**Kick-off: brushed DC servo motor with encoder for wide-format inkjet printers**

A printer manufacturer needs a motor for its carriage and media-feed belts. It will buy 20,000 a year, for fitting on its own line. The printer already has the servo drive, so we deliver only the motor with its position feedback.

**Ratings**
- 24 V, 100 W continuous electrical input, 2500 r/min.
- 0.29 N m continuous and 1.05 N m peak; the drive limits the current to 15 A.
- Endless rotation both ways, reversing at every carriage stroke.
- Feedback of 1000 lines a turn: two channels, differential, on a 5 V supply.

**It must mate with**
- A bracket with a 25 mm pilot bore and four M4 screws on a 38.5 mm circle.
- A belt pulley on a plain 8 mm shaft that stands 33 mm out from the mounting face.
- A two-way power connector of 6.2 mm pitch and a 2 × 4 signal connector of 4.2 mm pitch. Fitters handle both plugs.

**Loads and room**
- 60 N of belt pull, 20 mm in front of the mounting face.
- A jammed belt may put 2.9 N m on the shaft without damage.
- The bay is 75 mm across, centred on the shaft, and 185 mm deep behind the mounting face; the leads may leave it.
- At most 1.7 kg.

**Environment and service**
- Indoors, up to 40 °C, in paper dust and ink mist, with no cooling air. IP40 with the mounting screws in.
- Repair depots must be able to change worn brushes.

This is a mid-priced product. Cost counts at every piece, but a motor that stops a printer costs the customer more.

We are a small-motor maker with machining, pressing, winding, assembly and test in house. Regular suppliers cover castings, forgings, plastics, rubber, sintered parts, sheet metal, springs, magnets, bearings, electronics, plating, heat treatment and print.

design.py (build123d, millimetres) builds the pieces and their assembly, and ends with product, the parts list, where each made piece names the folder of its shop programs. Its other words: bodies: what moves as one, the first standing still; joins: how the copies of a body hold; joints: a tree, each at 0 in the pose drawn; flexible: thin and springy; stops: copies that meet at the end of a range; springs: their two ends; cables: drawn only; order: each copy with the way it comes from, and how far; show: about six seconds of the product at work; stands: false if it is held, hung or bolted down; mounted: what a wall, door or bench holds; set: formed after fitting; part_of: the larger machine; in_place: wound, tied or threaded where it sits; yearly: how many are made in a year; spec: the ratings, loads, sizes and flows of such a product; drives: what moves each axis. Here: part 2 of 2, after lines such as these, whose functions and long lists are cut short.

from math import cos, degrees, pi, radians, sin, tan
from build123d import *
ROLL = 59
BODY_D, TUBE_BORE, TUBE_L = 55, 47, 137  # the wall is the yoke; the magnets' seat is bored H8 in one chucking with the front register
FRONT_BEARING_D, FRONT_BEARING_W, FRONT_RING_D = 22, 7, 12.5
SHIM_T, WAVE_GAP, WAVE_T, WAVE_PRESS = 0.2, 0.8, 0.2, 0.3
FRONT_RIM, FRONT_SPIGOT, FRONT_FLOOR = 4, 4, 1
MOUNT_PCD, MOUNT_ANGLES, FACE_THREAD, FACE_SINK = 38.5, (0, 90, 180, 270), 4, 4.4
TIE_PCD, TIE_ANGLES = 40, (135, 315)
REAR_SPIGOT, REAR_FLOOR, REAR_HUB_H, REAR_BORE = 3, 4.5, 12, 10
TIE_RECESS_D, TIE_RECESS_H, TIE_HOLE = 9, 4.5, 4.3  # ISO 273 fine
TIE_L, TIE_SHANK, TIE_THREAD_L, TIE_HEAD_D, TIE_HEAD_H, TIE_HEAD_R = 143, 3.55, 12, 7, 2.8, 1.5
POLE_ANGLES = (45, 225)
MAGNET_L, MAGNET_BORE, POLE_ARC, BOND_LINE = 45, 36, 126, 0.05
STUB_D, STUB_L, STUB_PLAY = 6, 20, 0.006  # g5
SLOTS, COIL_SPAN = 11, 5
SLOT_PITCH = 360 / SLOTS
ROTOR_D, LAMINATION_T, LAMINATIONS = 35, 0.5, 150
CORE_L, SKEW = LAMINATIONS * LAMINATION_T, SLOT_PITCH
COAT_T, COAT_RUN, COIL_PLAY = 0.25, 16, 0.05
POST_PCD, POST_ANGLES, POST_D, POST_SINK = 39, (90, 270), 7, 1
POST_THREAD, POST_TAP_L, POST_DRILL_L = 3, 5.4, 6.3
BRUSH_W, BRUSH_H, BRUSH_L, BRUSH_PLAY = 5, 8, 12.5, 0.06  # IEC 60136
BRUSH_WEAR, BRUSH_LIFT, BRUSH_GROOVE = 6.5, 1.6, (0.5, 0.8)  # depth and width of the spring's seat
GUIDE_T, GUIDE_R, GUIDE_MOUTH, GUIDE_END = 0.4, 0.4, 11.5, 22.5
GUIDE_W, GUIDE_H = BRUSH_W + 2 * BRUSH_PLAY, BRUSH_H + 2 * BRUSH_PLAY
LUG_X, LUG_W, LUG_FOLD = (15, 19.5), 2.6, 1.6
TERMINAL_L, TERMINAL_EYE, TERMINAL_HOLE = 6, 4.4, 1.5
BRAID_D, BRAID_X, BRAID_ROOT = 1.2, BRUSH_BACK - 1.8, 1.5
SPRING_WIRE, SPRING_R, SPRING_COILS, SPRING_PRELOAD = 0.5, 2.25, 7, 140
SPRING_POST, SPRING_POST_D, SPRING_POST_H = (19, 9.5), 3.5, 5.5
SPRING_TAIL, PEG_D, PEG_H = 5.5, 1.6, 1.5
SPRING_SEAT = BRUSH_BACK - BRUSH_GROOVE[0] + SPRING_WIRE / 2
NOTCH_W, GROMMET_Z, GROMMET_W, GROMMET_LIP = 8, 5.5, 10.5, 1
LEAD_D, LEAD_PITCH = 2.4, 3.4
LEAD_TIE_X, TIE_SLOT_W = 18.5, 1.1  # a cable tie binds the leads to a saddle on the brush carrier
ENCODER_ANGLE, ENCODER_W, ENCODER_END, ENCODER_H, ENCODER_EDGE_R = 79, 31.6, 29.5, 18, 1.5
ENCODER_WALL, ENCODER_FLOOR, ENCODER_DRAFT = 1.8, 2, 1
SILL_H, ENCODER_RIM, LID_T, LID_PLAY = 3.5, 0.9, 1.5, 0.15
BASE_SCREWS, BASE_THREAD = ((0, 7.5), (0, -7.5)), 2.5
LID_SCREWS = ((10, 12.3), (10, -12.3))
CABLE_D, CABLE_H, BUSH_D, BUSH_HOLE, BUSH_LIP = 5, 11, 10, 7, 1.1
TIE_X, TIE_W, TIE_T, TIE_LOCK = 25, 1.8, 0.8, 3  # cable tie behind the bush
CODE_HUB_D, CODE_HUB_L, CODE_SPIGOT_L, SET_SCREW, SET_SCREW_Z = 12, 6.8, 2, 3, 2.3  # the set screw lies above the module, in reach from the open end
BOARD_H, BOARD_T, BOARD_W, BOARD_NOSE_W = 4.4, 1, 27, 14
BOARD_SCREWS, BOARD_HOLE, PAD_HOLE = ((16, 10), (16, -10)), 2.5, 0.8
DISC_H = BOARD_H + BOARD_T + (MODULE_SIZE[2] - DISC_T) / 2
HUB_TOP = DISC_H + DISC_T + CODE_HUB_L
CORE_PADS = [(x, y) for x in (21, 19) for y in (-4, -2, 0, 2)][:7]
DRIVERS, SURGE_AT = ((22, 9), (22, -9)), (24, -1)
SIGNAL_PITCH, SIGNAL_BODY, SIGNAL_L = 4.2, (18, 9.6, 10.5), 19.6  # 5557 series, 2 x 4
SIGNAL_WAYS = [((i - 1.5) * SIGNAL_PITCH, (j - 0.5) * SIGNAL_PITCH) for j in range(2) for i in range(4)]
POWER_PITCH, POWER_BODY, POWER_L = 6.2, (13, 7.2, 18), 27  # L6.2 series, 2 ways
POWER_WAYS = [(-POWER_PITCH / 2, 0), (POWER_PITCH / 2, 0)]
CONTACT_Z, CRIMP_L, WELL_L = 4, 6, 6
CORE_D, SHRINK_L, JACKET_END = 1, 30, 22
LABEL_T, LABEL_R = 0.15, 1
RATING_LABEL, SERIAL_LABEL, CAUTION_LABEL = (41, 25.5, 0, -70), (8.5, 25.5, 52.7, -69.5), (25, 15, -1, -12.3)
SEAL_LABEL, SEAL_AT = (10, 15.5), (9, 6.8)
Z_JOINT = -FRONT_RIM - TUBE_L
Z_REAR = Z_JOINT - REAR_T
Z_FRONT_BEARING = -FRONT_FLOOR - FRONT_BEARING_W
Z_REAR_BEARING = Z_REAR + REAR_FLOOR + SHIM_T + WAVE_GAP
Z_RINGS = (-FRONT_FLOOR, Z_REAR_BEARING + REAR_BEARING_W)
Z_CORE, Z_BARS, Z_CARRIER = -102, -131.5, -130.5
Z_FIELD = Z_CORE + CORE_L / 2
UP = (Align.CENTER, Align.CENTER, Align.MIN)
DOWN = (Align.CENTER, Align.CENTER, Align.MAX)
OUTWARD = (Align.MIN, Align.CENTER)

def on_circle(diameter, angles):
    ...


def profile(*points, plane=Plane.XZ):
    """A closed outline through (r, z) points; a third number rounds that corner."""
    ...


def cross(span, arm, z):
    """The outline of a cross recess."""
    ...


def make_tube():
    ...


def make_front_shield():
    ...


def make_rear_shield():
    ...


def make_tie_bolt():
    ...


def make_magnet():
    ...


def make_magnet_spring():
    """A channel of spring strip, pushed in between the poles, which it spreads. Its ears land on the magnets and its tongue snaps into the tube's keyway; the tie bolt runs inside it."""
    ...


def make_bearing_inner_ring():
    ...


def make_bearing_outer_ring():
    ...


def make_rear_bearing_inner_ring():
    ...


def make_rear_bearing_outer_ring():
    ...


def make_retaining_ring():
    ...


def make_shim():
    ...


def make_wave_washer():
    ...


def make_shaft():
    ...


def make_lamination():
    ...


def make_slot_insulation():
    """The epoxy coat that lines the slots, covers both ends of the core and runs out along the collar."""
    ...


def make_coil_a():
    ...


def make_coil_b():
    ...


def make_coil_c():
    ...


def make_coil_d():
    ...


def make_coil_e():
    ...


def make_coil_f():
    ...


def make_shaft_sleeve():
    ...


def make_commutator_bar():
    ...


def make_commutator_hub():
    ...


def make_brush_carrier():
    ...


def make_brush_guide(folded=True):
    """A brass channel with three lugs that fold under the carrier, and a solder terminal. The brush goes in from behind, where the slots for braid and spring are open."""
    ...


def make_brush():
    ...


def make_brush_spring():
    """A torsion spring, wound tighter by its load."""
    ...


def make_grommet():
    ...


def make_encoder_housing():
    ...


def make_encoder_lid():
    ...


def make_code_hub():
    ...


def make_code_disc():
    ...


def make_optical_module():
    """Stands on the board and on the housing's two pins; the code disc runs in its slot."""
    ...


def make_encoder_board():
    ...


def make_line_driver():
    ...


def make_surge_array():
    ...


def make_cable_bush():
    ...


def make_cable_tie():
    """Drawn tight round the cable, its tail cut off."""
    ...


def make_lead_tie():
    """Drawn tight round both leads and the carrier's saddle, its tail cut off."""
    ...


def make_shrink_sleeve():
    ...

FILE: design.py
def make_signal_plug():
    width, height = SIGNAL_BODY[:2]
    with BuildPart() as plug:
        Box(*SIGNAL_BODY, align=UP)
        for way, place in enumerate(SIGNAL_WAYS):
            with BuildSketch() as silo:
                with Locations(place):
                    Rectangle(3.7, 3.7)
                if way in (1, 2, 4, 7):  # keyed ways
                    chamfer(silo.vertices().group_by(Axis.Y)[0], 0.9)
            extrude(amount=SIGNAL_L)
        with Locations(*SIGNAL_WAYS):
            Box(3.2, 3.2, WELL_L, align=UP, mode=Mode.SUBTRACT)
            Box(1.9, 1.9, SIGNAL_L, align=UP, mode=Mode.SUBTRACT)
        with Locations((width / 2 - 0.6, height / 2), (0.6 - width / 2, height / 2)):
            Box(1.2, 1.6, 3, align=UP)
        latch = [(0, 7), (1.7, 7), (1.7, 1), (3.6, 1), (3.6, 2.5), (3, 3.5), (3, 14.5), (2.2, 15.8), (0.7, 14.2), (0.7, 13.2), (1.7, 13.2), (1.7, 8.4), (0, 8.4)]
        extrude(profile(*[(height / 2 + y, z) for y, z in latch], plane=Plane.YZ), 2.3, both=True)
        with Locations((0, height / 2 + 0.85, 6)):  # the latch stands on two legs
            Box(2.4, 1.7, 3, align=UP, mode=Mode.SUBTRACT)
        with Locations(*[(x, y, SIGNAL_L) for x, y in SIGNAL_WAYS]):  # lead-in of each way
            Wedge(1.9, 0.3, 1.9, -0.3, -0.3, 2.2, 2.2, rotation=(90, 0, 0), align=(Align.CENTER, Align.MAX, Align.CENTER), mode=Mode.SUBTRACT)
    return plug.part


def make_signal_contact():
    with BuildPart() as contact:
        Box(1.85, 1.85, SIGNAL_L - CONTACT_Z - 0.4, align=UP)
        Cylinder(CORE_D / 2, CRIMP_L, align=UP, mode=Mode.SUBTRACT)
        with Locations((0, 0, CRIMP_L + 1)):
            Box(1.2, 1.2, SIGNAL_L, align=UP, mode=Mode.SUBTRACT)
    return contact.part


def make_power_plug():
    height = POWER_BODY[1]
    with BuildPart() as plug:
        Box(*POWER_BODY, align=UP)
        fillet(plug.edges().filter_by(Axis.Z), 0.4)
        for way, place in enumerate(POWER_WAYS):
            with BuildSketch() as silo:
                with Locations(place):
                    Rectangle(5.3, 5.3)
                if way:  # the minus way is rounded
                    fillet(silo.vertices().group_by(Axis.Y)[0], 2.5)
            extrude(amount=POWER_L)
        with Locations(*POWER_WAYS):
            Cylinder(2.3, WELL_L, align=UP, mode=Mode.SUBTRACT)
            Hole(1.5)
        with Locations(*[(x, y, POWER_L) for x, y in POWER_WAYS]):  # lead-in of each way
            Cone(1.5, 1.9, 0.4, align=DOWN, mode=Mode.SUBTRACT)
        latch = [(0, 11), (2, 11), (3, 2), (5, 2), (5, 5), (3.9, 7.5), (3.3, 20), (2, 22.5), (0.4, 21), (0.4, 19.5), (1.8, 19.5), (1.9, 13), (0, 13)]
        extrude(profile(*[(height / 2 + y, z) for y, z in latch], plane=Plane.YZ), 2.5, both=True)
    return plug.part


def make_power_contact():
    with BuildPart() as contact:
        Cylinder(1.47, POWER_L - CONTACT_Z - 0.4, align=UP)
        Cylinder(LEAD_D / 2, CRIMP_L, align=UP, mode=Mode.SUBTRACT)
        with Locations((0, 0, 2 * CRIMP_L)):
            Cylinder(1.1, POWER_L, align=UP, mode=Mode.SUBTRACT)
    return contact.part


def wrapped_label(length, width):
    """A blank film label as it lies on the tube."""
    arc = degrees(length / (BODY_D / 2))
    with BuildPart() as label:
        with BuildSketch(Plane.XZ.rotated((0, 0, -arc / 2))):
            with Locations((BODY_D / 2, 0)):
                Rectangle(LABEL_T, width, align=OUTWARD)
        revolve(axis=Axis.Z, revolution_arc=arc)
        fillet(label.edges().sort_by(SortBy.LENGTH)[:4], LABEL_R)
    return label.part


def make_rating_label():
    return wrapped_label(*RATING_LABEL[:2])


def make_serial_label():
    return wrapped_label(*SERIAL_LABEL[:2])


def make_caution_label():
    return wrapped_label(*CAUTION_LABEL[:2])


def make_seal_label():
    with BuildPart() as label:
        with BuildSketch():
            Ellipse(SEAL_LABEL[0] / 2, SEAL_LABEL[1] / 2)
        extrude(amount=LABEL_T)
    return label.part


def pan_screw(d, length, head_d, head_h, point, tip):
    with BuildPart() as screw:
        revolve(profile((0, head_h), (head_d / 2, head_h, head_h / 2), (head_d / 2, 0), (d / 2, 0), (d / 2, point - length), (tip / 2, -length), (0, -length)), Axis.Z)
        extrude(cross(head_d / 2, d / 4, head_h), -head_h * 0.55, mode=Mode.SUBTRACT)
    return screw.part


def make_carrier_screw():
    return pan_screw(POST_THREAD, 14, 5.6, 2.4, 0.35, 2.3)


def make_base_screw():
    return pan_screw(BASE_THREAD, 6, 5, 2.1, 0.3, 1.9)


def make_board_screw():
    return pan_screw(2, 5, 3.5, 1.4, 0.4, 1.2)


def make_lid_screw():
    with BuildPart() as screw:
        revolve(profile((0, 0), (1.9, 0), (1, -0.9), (1, -5.6), (0.6, -6), (0, -6)), Axis.Z)
        extrude(cross(2, 0.5, 0), -0.7, mode=Mode.SUBTRACT)
    return screw.part


def make_set_screw():
    with BuildPart() as screw:
        Cylinder(SET_SCREW / 2, SET_SCREW, align=DOWN)
        chamfer(screw.edges().sort_by(Axis.Z)[0], 0.35)
        with BuildSketch():
            RegularPolygon(0.75, 6, major_radius=False)
        extrude(amount=-1.2, mode=Mode.SUBTRACT)
    return screw.part


# ---------------------------------------------------------------- places

MOTOR = Plane(origin=(0, 0, BODY_D / 2), x_dir=(-cos(radians(ROLL)), 0, sin(radians(ROLL))), z_dir=(0, -1, 0)).location
RADIAL = Rot(0, 90, 0)


def at(z, angle=0):
    return MOTOR * Pos(0, 0, z) * Rot(0, 0, angle)


ENCODER = at(Z_REAR, ENCODER_ANGLE) * Rot(180, 0, 0)
GUIDES = [at(Z_CARRIER, angle) for angle in POLE_ANGLES]
SIGNAL_PLUG = Location((-93, 83.5, 68.5), (63, -39, 31))
POWER_PLUG = Location((-94, 64, 72.5), (67, 6, -18))
SHRINK = Plane(origin=(-67.5, 111, 49.5), z_dir=(-17, -20, 13.5)).location
# A brush bridges two bars just as the sides of their coil pass midway between the poles.
BAR_ANGLE = POLE_ANGLES[0]
CORE_ANGLE = BAR_ANGLE + (SLOT_PITCH - COIL_SPAN * SLOT_PITCH - SKEW) / 2
# Two flyers wind a pair of opposite coils at a time, layer on layer; the eleventh is wound alone. The slots in which they start:
LAYERS = {"A": (0, 5), "B": (1, 6), "C": (2, 7), "D": (3, 8), "E": (4, 9), "F": (10,)}
WOUND = {layer: [at(Z_CORE, CORE_ANGLE + k * SLOT_PITCH) for k in starts] for layer, starts in LAYERS.items()}

if __name__ == "__main__":
    magnet, clip, tie_bolt, lamination = make_magnet(), make_magnet_spring(), make_tie_bolt(), make_lamination()
    coil_a, coil_b, coil_c, coil_d, coil_e, coil_f = make_coil_a(), make_coil_b(), make_coil_c(), make_coil_d(), make_coil_e(), make_coil_f()
    retaining_ring, bar = make_retaining_ring(), make_commutator_bar()
    guide, brush, brush_spring = make_brush_guide(), make_brush(), make_brush_spring()
    carrier_screw, base_screw, board_screw, lid_screw = make_carrier_screw(), make_base_screw(), make_board_screw(), make_lid_screw()
    signal_contact, power_contact = make_signal_contact(), make_power_contact()
    line_driver = make_line_driver()
    assembly = Compound(children=[
        at(Z_JOINT) * make_tube(),  # Tube-1
        at(0) * make_front_shield(),  # Front shield-1
        at(Z_REAR) * make_rear_shield(),  # Rear shield-1
        *[at(Z_REAR + TIE_RECESS_H, a) * Pos(TIE_PCD / 2, 0) * Rot(180, 0, 0) * tie_bolt for a in TIE_ANGLES],  # Tie bolt
        *[at(z, a) * magnet for z in (Z_FIELD - MAGNET_L, Z_FIELD) for a in POLE_ANGLES],  # Magnet
        *[at(Z_FIELD, a - 90) * clip for a in TIE_ANGLES],  # Magnet spring
        at(Z_FRONT_BEARING) * make_bearing_outer_ring(),  # Bearing outer ring-1
        at(Z_FRONT_BEARING) * make_bearing_inner_ring(),  # Bearing inner ring-1
        at(Z_REAR_BEARING) * make_rear_bearing_outer_ring(),  # Rear bearing outer ring-1
        at(Z_REAR_BEARING) * make_rear_bearing_inner_ring(),  # Rear bearing inner ring-1
        *[at(z) * retaining_ring for z in Z_RINGS],  # Retaining ring
        at(Z_REAR + REAR_FLOOR) * make_shim(),  # Shim-1
        at(Z_REAR + REAR_FLOOR + SHIM_T) * make_wave_washer(),  # Wave washer-1
        at(0) * make_shaft(),  # Shaft-1
        *[at(Z_CORE + k * LAMINATION_T, CORE_ANGLE + SKEW * (k + 0.5) / LAMINATIONS) * lamination for k in range(LAMINATIONS)],  # Lamination
        at(Z_CORE, CORE_ANGLE) * make_slot_insulation(),  # Slot insulation-1
        at(Z_CORE - COAT_T) * Rot(180, 0, 0) * make_shaft_sleeve(),  # Shaft sleeve-1
        *[place * coil_a for place in WOUND["A"]],  # Coil A
        *[place * coil_b for place in WOUND["B"]],  # Coil B
        *[place * coil_c for place in WOUND["C"]],  # Coil C
        *[place * coil_d for place in WOUND["D"]],  # Coil D
        *[place * coil_e for place in WOUND["E"]],  # Coil E
        *[place * coil_f for place in WOUND["F"]],  # Coil F
        at(Z_BARS, BAR_ANGLE) * make_commutator_hub(),  # Commutator hub-1
        *[at(Z_BARS, BAR_ANGLE + k * SLOT_PITCH) * bar for k in range(SLOTS)],  # Commutator bar
        at(Z_CARRIER) * make_brush_carrier(),  # Brush carrier-1
        *[at(Z_CARRIER - POST_SINK, a) * Pos(POST_PCD / 2, 0) * carrier_screw for a in POST_ANGLES],  # Carrier screw
        *[place * guide for place in GUIDES],  # Brush guide
        *[place * Pos(0, 0, GUIDE_H / 2) * brush for place in GUIDES],  # Brush
        *[place * brush_spring for place in GUIDES],  # Brush spring
        at(Z_JOINT) * make_grommet(),  # Grommet-1
        at(Z_CARRIER) * Pos(LEAD_TIE_X, 0) * make_lead_tie(),  # Lead tie-1
        ENCODER * make_encoder_housing(),  # Encoder housing-1
        *[ENCODER * Pos(x, y, ENCODER_FLOOR) * base_screw for x, y in BASE_SCREWS],  # Base screw
        ENCODER * Pos(0, 0, HUB_TOP) * Rot(180, 0, 0) * make_code_hub(),  # Code hub-1
        ENCODER * Pos((STUB_D - STUB_PLAY) / 2 + SET_SCREW, 0, HUB_TOP - SET_SCREW_Z) * RADIAL * make_set_screw(),  # Set screw-1
        ENCODER * Pos(0, 0, DISC_H) * make_code_disc(),  # Code disc-1
        ENCODER * Pos(0, 0, BOARD_H) * make_encoder_board(),  # Encoder board-1
        ENCODER * Pos(0, 0, BOARD_H + BOARD_T) * make_optical_module(),  # Optical module-1
        *[ENCODER * Pos(x, y, BOARD_H + BOARD_T) * line_driver for x, y in DRIVERS],  # Line driver
        ENCODER * Pos(*SURGE_AT, BOARD_H + BOARD_T) * make_surge_array(),  # Surge array-1
        *[ENCODER * Pos(x, y, BOARD_H + BOARD_T) * board_screw for x, y in BOARD_SCREWS],  # Board screw
        ENCODER * make_encoder_lid(),  # Encoder lid-1
        *[ENCODER * Pos(x, y, ENCODER_H - 0.05) * lid_screw for x, y in LID_SCREWS],  # Lid screw
        ENCODER * Pos(ENCODER_END - LID_T / 2, 0, CABLE_H) * RADIAL * make_cable_bush(),  # Cable bush-1
        ENCODER * Pos(TIE_X, 0, CABLE_H) * RADIAL * make_cable_tie(),  # Cable tie-1
        SHRINK * make_shrink_sleeve(),  # Shrink sleeve-1
        SIGNAL_PLUG * make_signal_plug(),  # Signal plug-1
        *[SIGNAL_PLUG * Pos(x, y, CONTACT_Z) * signal_contact for x, y in SIGNAL_WAYS[:len(CORE_PADS)]],  # Signal contact
        POWER_PLUG * make_power_plug(),  # Power plug-1
        *[POWER_PLUG * Pos(x, y, CONTACT_Z) * power_contact for x, y in POWER_WAYS],  # Power contact
        at(RATING_LABEL[3], RATING_LABEL[2]) * make_rating_label(),  # Rating label-1
        at(SERIAL_LABEL[3], SERIAL_LABEL[2]) * make_serial_label(),  # Serial label-1
        at(CAUTION_LABEL[3], CAUTION_LABEL[2]) * make_caution_label(),  # Caution label-1
        ENCODER * Pos(*SEAL_AT, ENCODER_H) * make_seal_label(),  # Seal label-1
    ])


# ---------------------------------------------------------------- wiring and product


def point(frame, *xyz):
    return [round(v, 3) for v in (frame * Pos(*xyz)).position]


def heading(frame, *xyz):
    return [round(v, 5) for v in ((frame * Pos(*xyz)).position - frame.position).normalized()]


def move(frame, *xyz):
    return [round(v, 4) for v in (frame * Pos(*xyz)).position - frame.position]


def via(frame, xyz, way=None, body="stator"):
    return [body, point(frame, *xyz), *([heading(frame, *way)] if way else [])]


def copies(name, count):
    return [f"{name}-{k + 1}" for k in range(count)]


def put(names, way, travel, **more):
    return {"put": [names] if isinstance(names, str) else names, "from": way, "travel": travel, **more}


def power_lead(pole, colour, inside, outside):
    """From a brush guide's terminal, behind the carrier, through the tie and the grommet to the power plug."""
    side = 1 - 2 * pole
    return {"d": LEAD_D, "finish": f"{colour} plastic", "through": [
        via(GUIDES[pole], (LUG_X[1], GUIDE_W / 2 + pole * GUIDE_T, -TERMINAL_EYE), (-1 + pole, -side, 0)),
        *[via(at(Z_CARRIER - 3.8, angle), (radius, 0, 0)) for radius, angle in inside],
        *[via(at(Z_JOINT), (x, side * LEAD_PITCH / 2, GROMMET_Z), (1, 0, 0)) for x in (LEAD_TIE_X, BODY_D / 2 + GROMMET_LIP)],
        *[["stator", list(p)] for p in outside],
        *[via(POWER_PLUG, (*POWER_WAYS[1 - pole], z), (0, 0, 1)) for z in (0, CONTACT_Z, CONTACT_Z + CRIMP_L)],
    ]}


def signal_cores(way, colour):
    """Both bare ends of one core: from its pad into the jacket, and from the sleeve to its contact."""
    x, y = CORE_PADS[way]
    u, v = SIGNAL_WAYS[way]
    ends = (
        [via(ENCODER, (x, y, BOARD_H + BOARD_T), (0, 0, 1)), via(ENCODER, (TIE_X, u / 4, CABLE_H + v / 4), (1, 0, 0))],
        [via(SHRINK, (u / 5, v / 4, z), (0, 0, 1)) for z in (JACKET_END, SHRINK_L)] + [via(SIGNAL_PLUG, (u, v, z), (0, 0, 1)) for z in (0, CONTACT_Z + CRIMP_L)],
    )
    return [{"d": CORE_D, "finish": f"{colour} plastic", "through": through} for through in ends]


RED_PATH = [(-16.8, 133, 55.4), (-21.3, 132, 55.2), (-25.8, 130.5, 52.6), (-30, 126.5, 47), (-36.5, 120.5, 42), (-46, 114, 42), (-62, 104, 50.5), (-77.5, 95, 62.5),
            (-87.5, 92, 69.5), (-101, 87, 71.5), (-108.5, 82.5, 70.5), (-110, 77, 68), (-107, 73.5, 66), (-101, 71.5, 67)]
BLACK_PATH = [(-19.3, 133.5, 52.4), (-22.3, 130, 51.2), (-26.2, 122, 47.9), (-31, 114, 45), (-40.5, 106.5, 45), (-52.5, 101, 48.5), (-66, 96, 55.5), (-79, 90.5, 64),
              (-89, 89, 70.5), (-100.5, 87.5, 68), (-105.5, 84.5, 65.5), (-107.5, 80.5, 63), (-105, 76, 61.5), (-100.5, 73.5, 62), (-95, 71.5, 64)]
SIGNAL_PATH = [(-38, 154, 19), (-50.5, 137.5, 29.5)]
CORE_COLOURS = ("yellow", "green", "blue", "white", "grey", "black", "red")  # A+, A-, B+, B-, screen, ground, +5 V

FRONT, REAR = [0, -1, 0], [0, 1, 0]
CABLE_END = heading(ENCODER, 1, 0, 0)
STACK, BARS = copies("Lamination", LAMINATIONS), copies("Commutator bar", SLOTS)
COILS = {f"Coil {layer}-{n + 1}": k for layer, starts in LAYERS.items() for n, k in enumerate(starts)}
COMMUTATOR_UNIT = "moulded hook commutator 21.2 x 9 x 17, 11 dovetailed bars"
SIGNAL_UNIT = "5557 plug 2 x 4, pitch 4.2, with 7 crimp contacts"
POWER_UNIT = "L6.2 plug 2-way, 15 A, with 2 crimp contacts"

product = {
    "name": "Brushed DC servo motor with encoder",
    "yearly": 20000,
    "part_of": "wide-format inkjet printer",
    "stands": False,
    "mounted": ["Front shield-1"],
    "pieces": {
        "Tube": {"folder": "tube", "material": "mild steel S235", "finish": "black paint"},
        "Front shield": {"folder": "front_shield", "material": "aluminium A380", "finish": "aluminium", "threads": [
            {"male": False, "d": FACE_THREAD, "pitch": 0.7, "from": [x, y, 0], "to": [x, y, -FRONT_RIM - FRONT_SPIGOT]} for x, y in on_circle(TIE_PCD, TIE_ANGLES)]},
        "Rear shield": {"folder": "rear_shield", "material": "aluminium A380", "finish": "#8e8a86 cast aluminium"},
        "Tie bolt": {"folder": "tie_bolt", "material": "cold-heading steel C10C", "finish": "zinc steel", "threads": [
            {"male": True, "d": FACE_THREAD, "pitch": 0.7, "from": [0, 0, TIE_THREAD_L - TIE_L], "to": [0, 0, -TIE_L]}]},
        "Magnet": {"bought": "ferrite arc magnet Y33H, R23.45 x R18 x 45, 126 deg", "material": "ferrite", "finish": "#3a3a3c paint", "grams": 54.5},
        "Magnet spring": {"folder": "magnet_spring", "material": "stainless spring steel 301", "finish": "stainless steel", "flexible": True},
        "Bearing outer ring": {"bought": "BEARING 608"},
        "Bearing inner ring": {"bought": "BEARING 608"},
        "Rear bearing outer ring": {"bought": "BEARING 698"},
        "Rear bearing inner ring": {"bought": "BEARING 698"},
        "Retaining ring": {"bought": "circlip DIN 471 8 x 0.8", "material": "spring steel", "finish": "blackened steel", "flexible": True},
        "Shim": {"bought": "bearing shim washer 14 x 18.8 x 0.2", "material": "spring steel", "finish": "steel"},
        "Wave washer": {"bought": "wave spring washer for a 698 bearing, 14 x 18.8 x 0.2, 30 N at 0.8", "material": "spring steel", "finish": "blackened steel", "flexible": True},
        "Shaft": {"folder": "shaft", "material": "stainless steel 420", "finish": "#a39280 stainless steel"},
        "Lamination": {"folder": "lamination", "material": "electrical steel M400-50A", "finish": "steel"},  # the strip comes insulated on both sides, class C5
        "Slot insulation": {"bought": "epoxy resin powder, class F, fused to the core", "material": "epoxy resin", "finish": "#3f7d5c plastic", "grams": 7},
        "Shaft sleeve": {"folder": "shaft_sleeve", "material": "PA6-GF30 V0", "finish": "#e8e4d4 plastic"},
        **{f"Coil {layer}": {"bought": "enamelled copper wire 0.67 mm, class F, 18 turns", "material": "copper", "finish": "copper", "grams": 14.3} for layer in LAYERS},
        "Commutator hub": {"bought": COMMUTATOR_UNIT, "material": "bakelite", "finish": "#33221a plastic"},
        "Commutator bar": {"bought": COMMUTATOR_UNIT, "material": "copper", "finish": "copper"},
        "Brush carrier": {"folder": "brush_carrier", "material": "PA6-GF30 V0", "finish": "black plastic"},
        "Carrier screw": {"bought": "ISO7045 M3x14"},
        "Brush guide": {"folder": "brush_guide", "material": "brass C260", "finish": "brass", "set": True},
        "Brush": {"bought": "copper-graphite brush 5 x 8 x 12.5 with 0.75 mm2 braid", "material": "graphite", "finish": "#45403c paint", "grams": 2},  # copper-filled
        "Brush spring": {"folder": "brush_spring", "material": "stainless spring steel 301", "finish": "stainless steel", "flexible": True},
        "Grommet": {"folder": "grommet", "material": "rubber NBR", "finish": "black rubber"},
        "Lead tie": {"bought": "cable tie 1.8 mm, heat-stabilised", "material": "PA6", "finish": "white plastic", "flexible": True},
        "Encoder housing": {"folder": "encoder_housing", "material": "PBT-GF30", "finish": "black plastic"},
        "Base screw": {"bought": "ISO7045 M2.5x6"},
        "Code hub": {"folder": "code_hub", "material": "brass C360", "finish": "brass"},
        "Set screw": {"bought": "ISO4026 M3x3"},
        "Code disc": {"bought": "glass code disc 25 x 9 x 0.5, 1000 lines", "material": "glass", "finish": "clear", "grams": 0.5},
        "Encoder board": {"folder": "encoder_board", "material": "FR4", "finish": "green plastic"},
        "Optical module": {"bought": "slotted optical encoder module, A and B, 5 V 30 mA, 100 kHz, -40 to 115 C", "material": "PC", "finish": "black plastic", "grams": 1},
        "Line driver": {"bought": "RS-422 line driver, 5 V, SO-8, 125 C", "material": "epoxy resin", "finish": "#2a2a2c plastic", "grams": 0.1},
        "Surge array": {"bought": "TVS array, 5 V, 4 lines, SOT-23-6, 125 C", "material": "epoxy resin", "finish": "#2a2a2c plastic", "grams": 0.02},
        "Board screw": {"bought": "pan-head thread-forming screw PB 2 x 5", "material": "steel", "finish": "zinc steel", "threads": [
            {"male": True, "d": 2, "pitch": -0.6, "from": [0, 0, 0], "to": [0, 0, -5]}]},
        "Encoder lid": {"folder": "encoder_lid", "material": "PBT-GF30", "finish": "black plastic"},
        "Lid screw": {"bought": "countersunk thread-forming screw KB 2 x 6", "material": "steel", "finish": "blackened steel", "threads": [
            {"male": True, "d": 2, "pitch": -0.6, "from": [0, 0, -0.9], "to": [0, 0, -6]}]},
        "Cable bush": {"bought": "rubber grommet 5 x 7 x 10 for a 1.5 mm wall", "material": "rubber", "finish": "black rubber"},
        "Cable tie": {"bought": "cable tie 1.8 mm, heat-stabilised", "material": "PA6", "finish": "white plastic", "flexible": True},
        "Shrink sleeve": {"bought": "heat-shrink sleeve 6 x 30", "material": "LDPE", "finish": "black rubber"},
        "Signal plug": {"bought": SIGNAL_UNIT, "material": "PA6", "finish": "#efecd8 plastic"},
        "Signal contact": {"bought": SIGNAL_UNIT, "material": "brass", "finish": "bronze"},
        "Power plug": {"bought": POWER_UNIT, "material": "PA6", "finish": "#ede7c4 plastic"},
        "Power contact": {"bought": POWER_UNIT, "material": "brass", "finish": "bronze"},
        "Rating label": {"folder": "rating_label", "material": "PET", "finish": "#c9ccd2 plastic"},
        "Serial label": {"folder": "serial_label", "material": "PET", "finish": "white plastic"},
        "Caution label": {"folder": "caution_label", "material": "PET", "finish": "#dfe1e4 plastic"},
        "Seal label": {"folder": "seal_label", "material": "PET", "finish": "white plastic"},
    },
    "bodies": {
        "stator": ["Tube-1"],
        "rotor": ["Shaft-1", *STACK, "Slot insulation-1", "Shaft sleeve-1", *COILS, "Commutator hub-1", *BARS,
                  *copies("Retaining ring", 2), "Bearing inner ring-1", "Rear bearing inner ring-1", "Code hub-1", "Set screw-1", "Code disc-1"],
        "brush 1": ["Brush-1"],
        "brush 2": ["Brush-2"],
    },
    "joins": [
        *[[name, "Tube-1", "glue"] for name in [*copies("Magnet", 4), "Rating label-1", "Serial label-1", "Caution label-1"]],
        ["Seal label-1", "Encoder lid-1", "glue"],
        # The seat of core and commutator has a straight knurl, drawn as a plain oversize
        *[[name, "Shaft-1", "press"] for name in [*STACK, "Commutator hub-1", "Bearing inner ring-1", "Rear bearing inner ring-1"]],
        ["Bearing outer ring-1", "Front shield-1", "glue"],  # retaining compound for 175 C
        *[[name, shield, "glue"] for screw, shield in (("Tie bolt", "Front shield-1"), ("Carrier screw", "Rear shield-1"), ("Base screw", "Rear shield-1"))
          for name in copies(screw, 2)], ["Set screw-1", "Code hub-1", "glue"],  # removable threadlocker
        ["Slot insulation-1", STACK[0], "glue"], ["Slot insulation-1", STACK[-1], "glue"],  # fused to every lamination
        *[[name, "Slot insulation-1", "glue"] for name in [*COILS, "Shaft sleeve-1"]],  # trickle resin
        *[[name, BARS[(k + step) % SLOTS], "solder"] for name, k in COILS.items() for step in (0, 1)],  # a closed lap winding; solder that melts at 300 C
        *[[name, "Tube-1", "snap"] for name in copies("Magnet spring", 2)],
        *[[name, "Brush carrier-1", "stake"] for name in copies("Brush guide", 2)],  # three lugs folded over
        ["Code disc-1", "Code hub-1", "glue"],
        *[[name, "Encoder board-1", "solder"] for name in ["Optical module-1", *copies("Line driver", 2), "Surge array-1"]],
    ],

    "joints": [
        {"name": "shaft", "type": "hinge", "on": "stator", "moves": "rotor", "at": point(MOTOR, 0, 0, Z_FRONT_BEARING + FRONT_BEARING_W / 2), "axis": FRONT},
        # The range is all the room behind a new brush, which it never takes in use; as it wears it follows the commutator inward by 6.5 mm
        *[{"name": f"brush {k + 1}", "type": "slide", "on": "stator", "moves": f"brush {k + 1}", "at": point(place, BRAID_X, 0, GUIDE_H / 2),
           "axis": heading(place, 1, 0, 0), "range": [0, BRUSH_LIFT]} for k, place in enumerate(GUIDES)],
    ],
    "stops": [
        {"joint": "brush 1", "at": 0, "between": ["Brush-1", BARS[0]]},
        {"joint": "brush 2", "at": 0, "between": ["Brush-2", BARS[SLOTS // 2]]},
        *[{"joint": f"brush {k}", "at": BRUSH_LIFT, "between": [f"Brush-{k}", "Tube-1"]} for k in (1, 2)],
    ],
    "springs": [{"copy": f"Brush spring-{k + 1}", "from": ["stator", point(place, SPRING_POST[0] - SPRING_TAIL, SPRING_POST[1] - SPRING_R, SPRING_WIRE / 2)],
                 "to": [f"brush {k + 1}", point(place, SPRING_SEAT, 0, GUIDE_H / 2)]} for k, place in enumerate(GUIDES)],
    # 396 conductors at 1.27 mWb give 0.080 N m/A and 0.60 ohm. On 24 V, after 0.5 V at the brushes and 0.024 N m of friction:
    #   0.29 N m continuously at 3.9 A, 2520 r/min cold and 2640 warm (copper at 115 C, flux down a tenth);
    "drives": [{"joint": "shaft", "by": ["Magnet-1", "Coil A-1"], "rated": 0.29, "peak": 1.05, "speed": 15000, "brake": False}],
    # Armature rail: 24 V, 3.9 A (limited to 15 A) from the printer's servo drive, which its stop button cuts. Power plug (15 A), red lead,
    #   guide 2, braid, brush 2, bars and coils, brush 1, braid, guide 1, black lead, power plug. Leads 1 mm2, 125 C; braids 0.75 mm2.
    #   The drive trips on overcurrent; the motor has no fuse of its own.
    # Encoder rail: 5 V, 0.15 A from the same drive. Signal plug, screened cable (105 C), J1 on the board, optical module (115 C) and two
    #   line drivers (125 C), on a shield that reaches 90 C; A+, A-, B+ and B- return through a TVS array (125 C) and the same cable to the drive's RS-422 inputs.
    #   There is no brake or fan.
    "cables": [
        power_lead(0, "black", [(14.2, 28)], BLACK_PATH),
        power_lead(1, "#e02a26", [(14.5, 265), (14.5, 300), (14.5, 335)], RED_PATH),
        {"d": CABLE_D, "finish": "black plastic", "through": [
            *[via(ENCODER, (x, 0, CABLE_H), (1, 0, 0)) for x in (TIE_X, ENCODER_END + BUSH_LIP)],
            *[["stator", list(p)] for p in SIGNAL_PATH],
            *[via(SHRINK, (0, 0, z), (0, 0, 1)) for z in (0, JACKET_END)]]},
        *[core for way, colour in enumerate(CORE_COLOURS) for core in signal_cores(way, colour)],
        *[{"d": BRAID_D, "finish": "copper", "through": [  # each braid is soldered to its guide's wall, with slack for the whole wear
            via(place, (BRAID_X, 0, GUIDE_H - BRUSH_PLAY + BRAID_ROOT), (0, 0, 1), f"brush {k + 1}"), via(place, (BRAID_X - 1, -3.5, GUIDE_H + 4.5)),
            via(place, (BRAID_X - 2.5, -7, GUIDE_H)), via(place, (BRAID_X - 3.5, -GUIDE_W / 2 - GUIDE_T, GUIDE_H / 2), (0, 1, 0))]} for k, place in enumerate(GUIDES)],
    ],
    "order": [
        {"group": "core", "steps": [  # counted onto a mandrel whose helical blade lies in one slot and gives the skew
            {"put": [STACK[0]]}, *[put(name, FRONT, 5) for name in STACK[1:]]]},
        {"group": "rotor", "steps": [
            {"put": ["Shaft-1"]},
            put("@core", REAR, 140),  # held in that fixture, it is pressed on in one stroke, up to the collar
            {"put": ["Slot insulation-1"], "in_place": "poured"},  # powder, fused onto the hot core
            put("Shaft sleeve-1", REAR, 65),
            put(["Commutator hub-1", *BARS], REAR, 50),  # up to the sleeve; the press keys on a slot's mouth and on a gap between two bars
            *[{"put": [name], "in_place": "wound"} for name in COILS],
            # The wound rotor is soldered, impregnated, skimmed from 21.2 to 21 on its bars between its centres, and balanced; these are no steps here
            put(["Bearing inner ring-1", "Bearing outer ring-1"], FRONT, 45), put("Retaining ring-1", FRONT, 40),
            put("Retaining ring-2", REAR, 30), put(["Rear bearing inner ring-1", "Rear bearing outer ring-1"], REAR, 30)]},
        {"group": "brush gear", "steps": [
            {"put": ["Brush carrier-1"]}, put(copies("Brush guide", 2), FRONT, 10),
            {"put": ["Lead tie-1"], "in_place": "tied"}]},  # round the soldered leads, which carry the grommet
        {"group": "field", "steps": [  # a mandrel keyed to the keyways takes the magnets in clear of the wall, up to the stop, and presses them out onto their glue; they are magnetised last
            {"put": ["Tube-1"]},
            *[{"put": [name], "path": [move(GUIDES[k % 2], -0.5, 0, 0), move(MOTOR, 0, 0, 115)]} for k, name in enumerate(copies("Magnet", 4))],
            put(copies("Magnet spring", 2), FRONT, 115)]},
        {"group": "code wheel", "steps": [{"put": ["Code hub-1"]}, put("Code disc-1", FRONT, 5)]},  # centred under a microscope before the glue is cured
        {"group": "reader", "steps": [{"put": ["Encoder board-1"]}, put([*copies("Line driver", 2), "Surge array-1"], REAR, 5), put("Optical module-1", REAR, 5)]},
        {"group": "lid", "steps": [{"put": ["Encoder lid-1"]}, put("Cable bush-1", CABLE_END, 8), {"put": ["Cable tie-1"], "in_place": "tied"}]},
        {"put": ["Rear shield-1"]},
        put("Shim-1", FRONT, 12), put("Wave washer-1", FRONT, 12),  # the shim is picked from 0.1 to 0.8 thick, to leave the washer 0.6 to 0.8
        put("@brush gear", FRONT, 15), put(copies("Carrier screw", 2), FRONT, 25),
        put("Grommet-1", heading(MOTOR, 1, 0, 0), 15),
        put("@rotor", FRONT, 50),  # the guides are still empty
        *[put(f"Brush-{k + 1}", heading(place, 1, 0, 0), 15) for k, place in enumerate(GUIDES)],
        *[{"put": [f"Brush spring-{k + 1}"], "path": [move(place, 0, 0, GUIDE_H + 1), move(place, 15, 0, 0)]} for k, place in enumerate(GUIDES)],
        put("@field", FRONT, 180),
        put("Front shield-1", FRONT, 45),  # slides over its bearing; the wave washer seats that while the compound cures
        put(copies("Tie bolt", 2), REAR, 165),  # 1 N m gives 1.2 kN each: the tube's ends hold 9 N m
        put("Encoder housing-1", REAR, 20), put(copies("Base screw", 2), REAR, 25),
        # A slip gauge holds the disc in the middle of the module's slot. Both go down together, onto the stub and the pins; the gauge is drawn out last.
        put(["@reader", "@code wheel"], REAR, 20), put(copies("Board screw", 2), REAR, 20), put("Set screw-1", CABLE_END, 30),
        put("@lid", CABLE_END, 50), put(copies("Lid screw", 2), REAR, 10),  # the lid slides up the soldered cable
        put("Shrink sleeve-1", heading(SHRINK, 0, 0, 1), 45),
        put(["Signal plug-1", *copies("Signal contact", len(CORE_PADS))], heading(SIGNAL_PLUG, 0, 0, 1), 25),
        put(["Power plug-1", *copies("Power contact", 2)], heading(POWER_PLUG, 0, 0, 1), 30),
        *[put(f"{name} label-1", heading(at(0, label[2]), 1, 0, 0), 15) for name, label in (("Rating", RATING_LABEL), ("Serial", SERIAL_LABEL), ("Caution", CAUTION_LABEL))],
        put("Seal label-1", REAR, 5),
    ],
    "show": [{"move": {"shaft": 1080}, "seconds": 2.2}, {"move": {"shaft": 0}, "seconds": 2.2}, {"move": {"shaft": 90}, "seconds": 0.8}, {"move": {"shaft": 180}, "seconds": 0.8}],
    "spec": {
        "grams": 1600, "volts": 24, "watts": 100, "ip": 40,
        "mates": [["Front shield-1", f"PCD {MOUNT_PCD}"]],
        "loads": [{"joint": "shaft", "newton_metres": 2.9}, {"on": "Shaft-1", "newtons": 60, "way": [0, 0, -1], "at": point(MOTOR, 0, 0, 20)}],
    },
}
